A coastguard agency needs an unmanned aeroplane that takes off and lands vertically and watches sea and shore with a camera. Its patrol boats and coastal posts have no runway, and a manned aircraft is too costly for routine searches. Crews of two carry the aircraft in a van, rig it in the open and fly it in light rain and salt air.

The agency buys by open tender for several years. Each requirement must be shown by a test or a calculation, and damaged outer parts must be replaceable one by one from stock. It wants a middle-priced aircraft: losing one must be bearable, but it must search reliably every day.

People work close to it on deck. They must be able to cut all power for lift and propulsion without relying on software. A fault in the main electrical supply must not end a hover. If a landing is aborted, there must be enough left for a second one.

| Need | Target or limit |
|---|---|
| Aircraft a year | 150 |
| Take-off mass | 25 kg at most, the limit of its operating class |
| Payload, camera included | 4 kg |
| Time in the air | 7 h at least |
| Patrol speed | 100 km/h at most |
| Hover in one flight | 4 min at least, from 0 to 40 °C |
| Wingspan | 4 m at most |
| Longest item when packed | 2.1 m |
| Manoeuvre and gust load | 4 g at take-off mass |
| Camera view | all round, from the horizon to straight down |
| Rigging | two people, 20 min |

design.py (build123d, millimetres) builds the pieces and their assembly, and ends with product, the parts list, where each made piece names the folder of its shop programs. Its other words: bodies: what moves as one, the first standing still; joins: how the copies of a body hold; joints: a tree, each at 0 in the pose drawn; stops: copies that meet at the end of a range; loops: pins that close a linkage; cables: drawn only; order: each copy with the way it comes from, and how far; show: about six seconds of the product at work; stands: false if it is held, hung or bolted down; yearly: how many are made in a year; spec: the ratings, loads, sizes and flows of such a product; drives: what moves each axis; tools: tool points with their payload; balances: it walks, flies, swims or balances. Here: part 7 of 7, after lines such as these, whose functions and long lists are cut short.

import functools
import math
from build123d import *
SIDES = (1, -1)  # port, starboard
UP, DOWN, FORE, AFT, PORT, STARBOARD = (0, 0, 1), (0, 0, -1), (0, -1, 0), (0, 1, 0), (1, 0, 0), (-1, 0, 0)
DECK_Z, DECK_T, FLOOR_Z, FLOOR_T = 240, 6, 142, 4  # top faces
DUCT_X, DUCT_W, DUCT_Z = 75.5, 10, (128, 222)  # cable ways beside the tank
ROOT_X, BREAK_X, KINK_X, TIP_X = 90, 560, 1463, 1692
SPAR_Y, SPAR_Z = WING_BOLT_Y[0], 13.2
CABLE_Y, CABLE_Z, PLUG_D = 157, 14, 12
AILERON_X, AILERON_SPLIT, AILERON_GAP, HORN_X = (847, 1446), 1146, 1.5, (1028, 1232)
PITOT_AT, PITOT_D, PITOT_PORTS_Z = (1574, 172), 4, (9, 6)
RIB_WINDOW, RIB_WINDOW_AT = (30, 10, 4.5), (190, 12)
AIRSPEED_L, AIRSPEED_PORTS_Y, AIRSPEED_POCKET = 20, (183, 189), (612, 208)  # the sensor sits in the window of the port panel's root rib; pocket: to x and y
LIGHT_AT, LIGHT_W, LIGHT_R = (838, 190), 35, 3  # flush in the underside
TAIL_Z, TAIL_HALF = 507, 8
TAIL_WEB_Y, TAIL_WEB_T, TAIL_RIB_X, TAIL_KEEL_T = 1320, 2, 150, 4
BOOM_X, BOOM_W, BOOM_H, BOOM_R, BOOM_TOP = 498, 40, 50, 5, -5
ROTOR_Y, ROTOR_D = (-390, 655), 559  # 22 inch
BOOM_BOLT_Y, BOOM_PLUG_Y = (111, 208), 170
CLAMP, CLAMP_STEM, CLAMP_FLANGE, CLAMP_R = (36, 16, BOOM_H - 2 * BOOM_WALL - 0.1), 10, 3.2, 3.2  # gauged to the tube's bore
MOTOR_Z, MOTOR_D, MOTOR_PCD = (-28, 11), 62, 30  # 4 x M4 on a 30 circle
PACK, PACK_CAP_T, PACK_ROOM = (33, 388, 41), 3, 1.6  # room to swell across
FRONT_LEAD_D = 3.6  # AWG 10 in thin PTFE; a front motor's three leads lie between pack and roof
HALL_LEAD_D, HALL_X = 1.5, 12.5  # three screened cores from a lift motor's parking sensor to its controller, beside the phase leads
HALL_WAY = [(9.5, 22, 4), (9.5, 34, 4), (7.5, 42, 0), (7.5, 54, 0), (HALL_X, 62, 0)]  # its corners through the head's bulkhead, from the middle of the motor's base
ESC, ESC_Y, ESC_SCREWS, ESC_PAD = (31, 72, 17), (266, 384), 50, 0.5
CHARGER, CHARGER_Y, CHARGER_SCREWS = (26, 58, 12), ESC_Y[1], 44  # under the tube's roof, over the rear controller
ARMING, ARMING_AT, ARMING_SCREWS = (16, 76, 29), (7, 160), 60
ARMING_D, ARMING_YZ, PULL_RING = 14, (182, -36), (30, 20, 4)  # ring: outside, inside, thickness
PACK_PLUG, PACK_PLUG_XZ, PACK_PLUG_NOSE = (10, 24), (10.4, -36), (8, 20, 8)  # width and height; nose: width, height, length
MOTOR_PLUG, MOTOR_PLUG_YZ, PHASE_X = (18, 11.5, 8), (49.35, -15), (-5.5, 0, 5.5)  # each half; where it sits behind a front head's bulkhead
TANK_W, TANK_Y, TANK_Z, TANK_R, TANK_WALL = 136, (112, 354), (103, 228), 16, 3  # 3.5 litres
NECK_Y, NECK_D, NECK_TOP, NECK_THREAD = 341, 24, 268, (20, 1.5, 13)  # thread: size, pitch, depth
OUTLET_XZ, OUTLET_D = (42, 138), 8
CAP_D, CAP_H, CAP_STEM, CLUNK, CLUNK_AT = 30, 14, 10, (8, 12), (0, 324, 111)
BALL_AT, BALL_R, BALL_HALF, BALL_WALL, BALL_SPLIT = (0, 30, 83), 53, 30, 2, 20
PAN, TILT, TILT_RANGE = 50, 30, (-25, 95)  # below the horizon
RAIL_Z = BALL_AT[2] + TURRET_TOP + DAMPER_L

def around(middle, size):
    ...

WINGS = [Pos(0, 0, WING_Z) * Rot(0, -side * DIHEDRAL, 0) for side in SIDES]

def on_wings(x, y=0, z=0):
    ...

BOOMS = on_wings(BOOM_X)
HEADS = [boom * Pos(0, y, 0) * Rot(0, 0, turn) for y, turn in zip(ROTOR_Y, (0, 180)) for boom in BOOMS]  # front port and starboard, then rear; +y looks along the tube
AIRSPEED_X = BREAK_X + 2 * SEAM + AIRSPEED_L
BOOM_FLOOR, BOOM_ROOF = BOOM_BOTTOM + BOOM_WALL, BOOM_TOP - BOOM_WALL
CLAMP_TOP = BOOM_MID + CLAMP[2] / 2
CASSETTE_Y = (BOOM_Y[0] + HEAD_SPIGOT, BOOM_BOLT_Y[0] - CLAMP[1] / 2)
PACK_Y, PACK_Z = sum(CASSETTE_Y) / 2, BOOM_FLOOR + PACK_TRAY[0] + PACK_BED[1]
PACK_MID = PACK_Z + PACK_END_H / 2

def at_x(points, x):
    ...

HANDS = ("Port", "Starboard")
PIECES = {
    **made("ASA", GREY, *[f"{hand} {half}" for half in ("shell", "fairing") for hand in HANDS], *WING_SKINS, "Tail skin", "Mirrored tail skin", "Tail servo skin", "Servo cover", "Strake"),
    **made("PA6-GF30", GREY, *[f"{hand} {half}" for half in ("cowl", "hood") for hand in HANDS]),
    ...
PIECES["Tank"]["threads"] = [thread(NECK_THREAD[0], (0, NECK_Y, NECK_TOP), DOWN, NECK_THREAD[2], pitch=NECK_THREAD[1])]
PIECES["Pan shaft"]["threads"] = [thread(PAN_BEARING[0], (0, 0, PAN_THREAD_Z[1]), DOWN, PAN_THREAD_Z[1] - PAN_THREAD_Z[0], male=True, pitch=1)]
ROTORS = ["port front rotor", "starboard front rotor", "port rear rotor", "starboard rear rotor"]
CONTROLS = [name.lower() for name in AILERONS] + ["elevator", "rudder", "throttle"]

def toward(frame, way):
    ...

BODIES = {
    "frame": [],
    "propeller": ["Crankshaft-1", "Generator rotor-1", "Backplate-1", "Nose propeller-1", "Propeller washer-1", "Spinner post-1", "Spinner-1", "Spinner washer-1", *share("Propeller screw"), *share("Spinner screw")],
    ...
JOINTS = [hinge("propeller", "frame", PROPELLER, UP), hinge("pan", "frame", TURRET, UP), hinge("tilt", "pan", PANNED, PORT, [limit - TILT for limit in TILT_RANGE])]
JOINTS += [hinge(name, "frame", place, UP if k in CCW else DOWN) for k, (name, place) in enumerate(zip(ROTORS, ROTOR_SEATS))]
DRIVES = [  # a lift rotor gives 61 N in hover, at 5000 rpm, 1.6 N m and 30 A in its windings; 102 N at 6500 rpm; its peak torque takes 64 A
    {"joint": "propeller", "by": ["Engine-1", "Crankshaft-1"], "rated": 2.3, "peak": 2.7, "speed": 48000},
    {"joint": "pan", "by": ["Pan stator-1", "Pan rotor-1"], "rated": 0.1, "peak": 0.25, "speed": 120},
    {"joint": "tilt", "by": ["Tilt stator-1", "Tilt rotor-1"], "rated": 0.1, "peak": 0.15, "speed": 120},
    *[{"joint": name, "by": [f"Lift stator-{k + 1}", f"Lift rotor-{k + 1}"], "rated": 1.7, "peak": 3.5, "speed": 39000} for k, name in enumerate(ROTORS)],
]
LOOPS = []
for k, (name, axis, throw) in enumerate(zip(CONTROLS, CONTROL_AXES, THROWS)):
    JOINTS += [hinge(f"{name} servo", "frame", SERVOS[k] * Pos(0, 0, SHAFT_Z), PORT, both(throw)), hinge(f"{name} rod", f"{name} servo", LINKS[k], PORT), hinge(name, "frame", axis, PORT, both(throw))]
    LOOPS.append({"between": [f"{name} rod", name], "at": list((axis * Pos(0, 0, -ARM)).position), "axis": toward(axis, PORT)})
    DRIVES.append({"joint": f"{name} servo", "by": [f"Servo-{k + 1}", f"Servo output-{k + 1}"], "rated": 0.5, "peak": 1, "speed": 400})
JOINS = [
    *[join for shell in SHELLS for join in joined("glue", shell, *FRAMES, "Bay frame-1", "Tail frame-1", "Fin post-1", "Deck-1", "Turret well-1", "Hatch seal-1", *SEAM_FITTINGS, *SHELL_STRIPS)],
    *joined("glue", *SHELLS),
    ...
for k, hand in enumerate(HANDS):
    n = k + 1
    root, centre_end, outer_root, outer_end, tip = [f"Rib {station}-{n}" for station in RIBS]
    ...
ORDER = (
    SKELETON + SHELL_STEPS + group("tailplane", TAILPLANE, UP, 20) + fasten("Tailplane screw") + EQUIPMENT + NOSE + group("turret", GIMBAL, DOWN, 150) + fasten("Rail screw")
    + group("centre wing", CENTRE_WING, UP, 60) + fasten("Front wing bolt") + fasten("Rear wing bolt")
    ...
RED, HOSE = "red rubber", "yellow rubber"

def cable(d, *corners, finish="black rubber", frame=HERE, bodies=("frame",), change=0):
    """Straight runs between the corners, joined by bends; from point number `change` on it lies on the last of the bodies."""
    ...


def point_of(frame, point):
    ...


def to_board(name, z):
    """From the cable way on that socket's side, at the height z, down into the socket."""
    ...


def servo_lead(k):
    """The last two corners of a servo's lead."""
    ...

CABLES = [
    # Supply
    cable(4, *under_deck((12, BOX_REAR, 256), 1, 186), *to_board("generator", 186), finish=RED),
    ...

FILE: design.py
for k, (side, wing, boom) in enumerate(zip(SIDES, WINGS, BOOMS)):
    def in_wing(x, y, z):
        return point_of(wing, (side * x, y, z))

    def from_root(y):
        return [(side * DUCT_X, y, DECK_Z + 12), in_wing(DUCT_X + 1, y, CABLE_Z + 0.5)]

    plug, esc_z, motor_z, over_pack, under_flange = BREAK_X + 10, BOOM_FLOOR + 9, MOTOR_Z[0] + 4, (PACK_Z + PACK[2] + BOOM_ROOF) / 2, CLAMP_TOP - CLAMP_FLANGE - 2.6
    socket_y, socket_z = ROTOR_Y[0] + MOTOR_PLUG_YZ[0] + 2 * MOTOR_PLUG[1], MOTOR_PLUG_YZ[1]
    (front_a, rear_a), (front_b, rear_b) = [around(y, ESC[1]) for y in ESC_Y]
    arming_rear, arming_top, motor_r = ARMING_AT[1] + ARMING[1] / 2, BOOM_FLOOR + ARMING[2], 24
    charge_y, charger_front, charger_z = BOOM_PLUG_Y - 3.5, CHARGER_Y - CHARGER[1] / 2, BOOM_ROOF - 9.5
    front_hall, rear_hall = [[(x, axis + way * y, MOTOR_Z[0] + z) for x, y, z in HALL_WAY] for axis, way in zip(ROTOR_Y, SIDES)]
    CABLES += [
        # Wing
        cable(4, (side * DUCT_X, CABLE_Y, DECK_Z - 10), (side * DUCT_X, CABLE_Y, 214), *to_board(f"{HANDS[k].lower()} wing", 214)),
        cable(3, *from_root(CABLE_Y - 2), in_wing(BREAK_X - 12, CABLE_Y - 2, CABLE_Z)),
        cable(3, *from_root(CABLE_Y + 2), in_wing(340, CABLE_Y + 2, CABLE_Z), in_wing(440, BOOM_PLUG_Y, 18), in_wing(BOOM_X, BOOM_PLUG_Y, 18), in_wing(BOOM_X, BOOM_PLUG_Y, BOOM_TOP + 12)),
        cable(2.5, (side * (DUCT_X - 3), CABLE_Y, DECK_Z + 12), in_wing(DUCT_X - 2, CABLE_Y, CABLE_Z + 3), in_wing(340, CABLE_Y, CABLE_Z + 3), in_wing(440, charge_y, 18), in_wing(BOOM_X, charge_y, 18),
              in_wing(BOOM_X, charge_y, BOOM_TOP + 12), finish=RED),
        cable(2.5, in_wing(plug, CABLE_Y, CABLE_Z - 3), in_wing(HORN_X[0] - 76, CABLE_Y, CABLE_Z - 3), *servo_lead(2 * k)),
        cable(2.5, in_wing(plug, CABLE_Y + 2, CABLE_Z + 1), in_wing(HORN_X[1] - 76, CABLE_Y + 2, CABLE_Z + 1), *servo_lead(2 * k + 1)),
        cable(2, in_wing(plug, CABLE_Y + 3, CABLE_Z - 3), in_wing(LIGHT_AT[0], CABLE_Y + 3, 5), in_wing(LIGHT_AT[0], LIGHT_AT[1] - LIGHT_W / 2, 5)),
        # Boom
        *[cable(6, (PACK_PLUG_XZ[0], PACK_Y + PACK[1] / 2, z), (PACK_PLUG_XZ[0], CASSETTE_Y[1] - PACK_CAP_T, z), finish=finish, frame=boom) for z, finish in zip(around(PACK_MID, 7), (RED, "black rubber"))],
        *[cable(5, (11, arming_rear, z), (11, front_a, z), finish=finish, frame=boom) for z, finish in zip(around(esc_z, 6), (RED, "black rubber"))],
        *[cable(5, (11, arming_rear, z + 14), (11, 216, z + 14), (0, 236, z + 14), (0, rear_a + 8, z + 14), (0, front_b - 12, z), (0, front_b, z), finish=finish, frame=boom)
          for z, finish in zip(around(esc_z, 6), (RED, "black rubber"))],
        cable(3, (2, BOOM_PLUG_Y, BOOM_TOP - 10), (2, BOOM_PLUG_Y, arming_top), frame=boom),
        cable(3, (-10, ARMING_YZ[0] + ARMING_D / 2 + 2, ARMING_YZ[1]), (-10, 205, ARMING_YZ[1]), (-10, 218, esc_z), (-10, front_a, esc_z), frame=boom),
        cable(3, (14, rear_a, esc_z), (14, front_b, esc_z), frame=boom),
        # The charger's feed from the wing, and its output to the arming socket
        cable(2.5, (-3, charge_y, BOOM_TOP - 10), (-3, charge_y, arming_top + 1), (-8.5, 194, arming_top + 1), (-8.5, 225, arming_top + 1), (-3, 250, charger_z), (-3, charger_front, charger_z), finish=RED, frame=boom),
        cable(2.5, (3, charger_front, charger_z), (3, 250, charger_z), (13, 225, charger_z), (13, 186, charger_z), (13, 186, arming_top), finish=RED, frame=boom),
        # The loop behind the controller gives the slack with which the front head is drawn out and unplugged
        *[cable(FRONT_LEAD_D, (x, rear_a, esc_z), (x, front_b - 4, esc_z), (x, front_b - 4, under_flange), (x, 100, under_flange), (x, 86, over_pack), (end, 20, over_pack),
                (end, socket_y + 15, over_pack), (end, socket_y + 5, socket_z), (end, socket_y, socket_z), frame=boom) for x, end in zip((-13.6, -8.6, 8.6), PHASE_X)],
        *[cable(5, (x, *MOTOR_PLUG_YZ), (x, 43, socket_z), (x, 31.5, motor_z), (x, motor_r, motor_z), frame=HEADS[k]) for x in PHASE_X],
        *[cable(5, (x, rear_b, esc_z), (x, 480, esc_z), (x, 540, motor_z), (x, ROTOR_Y[1] - motor_r, motor_z), frame=boom) for x in PHASE_X],
        # The parking sensors' leads; the front one takes the same loop as its motor's leads
        cable(HALL_LEAD_D, *front_hall, *at_x([(socket_y + 5, over_pack), (86, over_pack), (100, under_flange), (front_b - 4, under_flange), (front_b - 4, esc_z + 4), (rear_a, esc_z + 4)], HALL_X), frame=boom),
        cable(HALL_LEAD_D, *rear_hall, *at_x([(480, esc_z), (rear_b, esc_z)], HALL_X), frame=boom),
    ]
# Airspeed: the sensor's lead, and its two hoses along the port wing's cable way
CABLES.append(cable(2, (BREAK_X + 10, CABLE_Y + 3, CABLE_Z + 2), (606, CABLE_Y + 3, CABLE_Z + 2), (606, 198, RIB_WINDOW_AT[1]), (AIRSPEED_X, 198, RIB_WINDOW_AT[1]), frame=WINGS[0]))

for y, turn, z, end in zip(AIRSPEED_PORTS_Y, (592, 597), around(CABLE_Z, 3)[::-1], PITOT_PORTS_Z):
    CABLES.append(cable(2, (AIRSPEED_X + 4, y, RIB_WINDOW_AT[1]), (turn, y, RIB_WINDOW_AT[1]), (turn + 3, CABLE_Y - 3, z - 8), (turn + 60, CABLE_Y - 3, z), (KINK_X + 8, CABLE_Y - 3, z),
                        (1540, PITOT_AT[1], end), (PITOT_AT[0] - PITOT_D / 2, PITOT_AT[1], end), frame=WINGS[0], finish=HOSE))


def servos(ailerons, elevator, rudder, throttle):
    return {f"{name} servo": angle for name, angle in zip(CONTROLS, (ailerons, ailerons, -ailerons, -ailerons, elevator, rudder, throttle))}


product = {
    "name": "VTOL fixed-wing surveillance drone",
    "yearly": 150,
    "pieces": PIECES,
    "bodies": BODIES,
    "joins": JOINS,
    "joints": JOINTS,
    "stops": [{"joint": "tilt", "at": limit - TILT, "between": ["Ball front-1", "Motor cheek-1"]} for limit in TILT_RANGE],
    "loops": LOOPS,
    "drives": DRIVES,
    "tools": [{"on": "Payload rail-1", "at": [0, BALL_AT[1], RAIL_Z], "payload_kg": 4}],
    "cables": CABLES,
    "order": ORDER,
    "show": [
        {"move": servos(20, 25, 25, -30), "seconds": 0.6},
        {"move": servos(-20, -25, -25, -30), "seconds": 0.8},
        {"move": {**servos(0, 0, 0, 0), **dict.fromkeys(ROTORS, 1440), "propeller": 360, "tilt": 60}, "seconds": 1.6, "steady": True},
        {"move": {**servos(0, 10, 0, 40), **dict.fromkeys(ROTORS, 2160), "propeller": 1440, "pan": -140, "tilt": -30}, "seconds": 1.4, "steady": True},
        {"move": {**servos(10, 0, 8, 10), "propeller": 2880, "pan": 0, "tilt": 0}, "seconds": 1.6, "steady": True},
    ],
    "stands": False,  # it has no undercarriage: it flies, and lies in a cradle on the ground
    "balances": True,
    "spec": {
        "grams": 18700,  # estimate: 25 kg at take-off, less 2.7 kg of fuel and the payload that is still free
        "size": [3500, None, None],
        "loads": [  # full thrust of rotors and propeller, an outer panel's net lift at 4 g, and a sideslip at 30 m/s on fin and tailplane
            *[{"on": f"Motor seat-{k + 1}", "newtons": 102, "way": toward(head, UP)} for k, head in enumerate(HEADS)],
            {"on": "Engine-1", "newtons": 90, "way": list(FORE)},
            *[{"on": f"Outer spar-{k + 1}", "newtons": 250, "way": toward(place, UP), "at": list(place.position)} for k, place in enumerate(on_wings(BREAK_X + 500, SPAR_Y, SPAR_Z))],
            {"on": "Fin cap-1", "newtons": 40, "way": list(PORT)},
            {"on": "Tail spar-1", "newtons": 20, "way": list(UP), "at": [200, TAIL_WEB_Y, TAIL_Z]},
        ],
        "hot": {"Muffler-1": 270, "Tail pipe-1": 270},  # in the air from the cowl's scoop
        "flows": [{"of": "petrol", "bar": 0, "in": [0, NECK_Y, NECK_TOP - CAP_STEM - 6], "out": [OUTLET_XZ[0], TANK_Y[0] - 10, OUTLET_XZ[1]], "bore": 2.5}],
    },
}
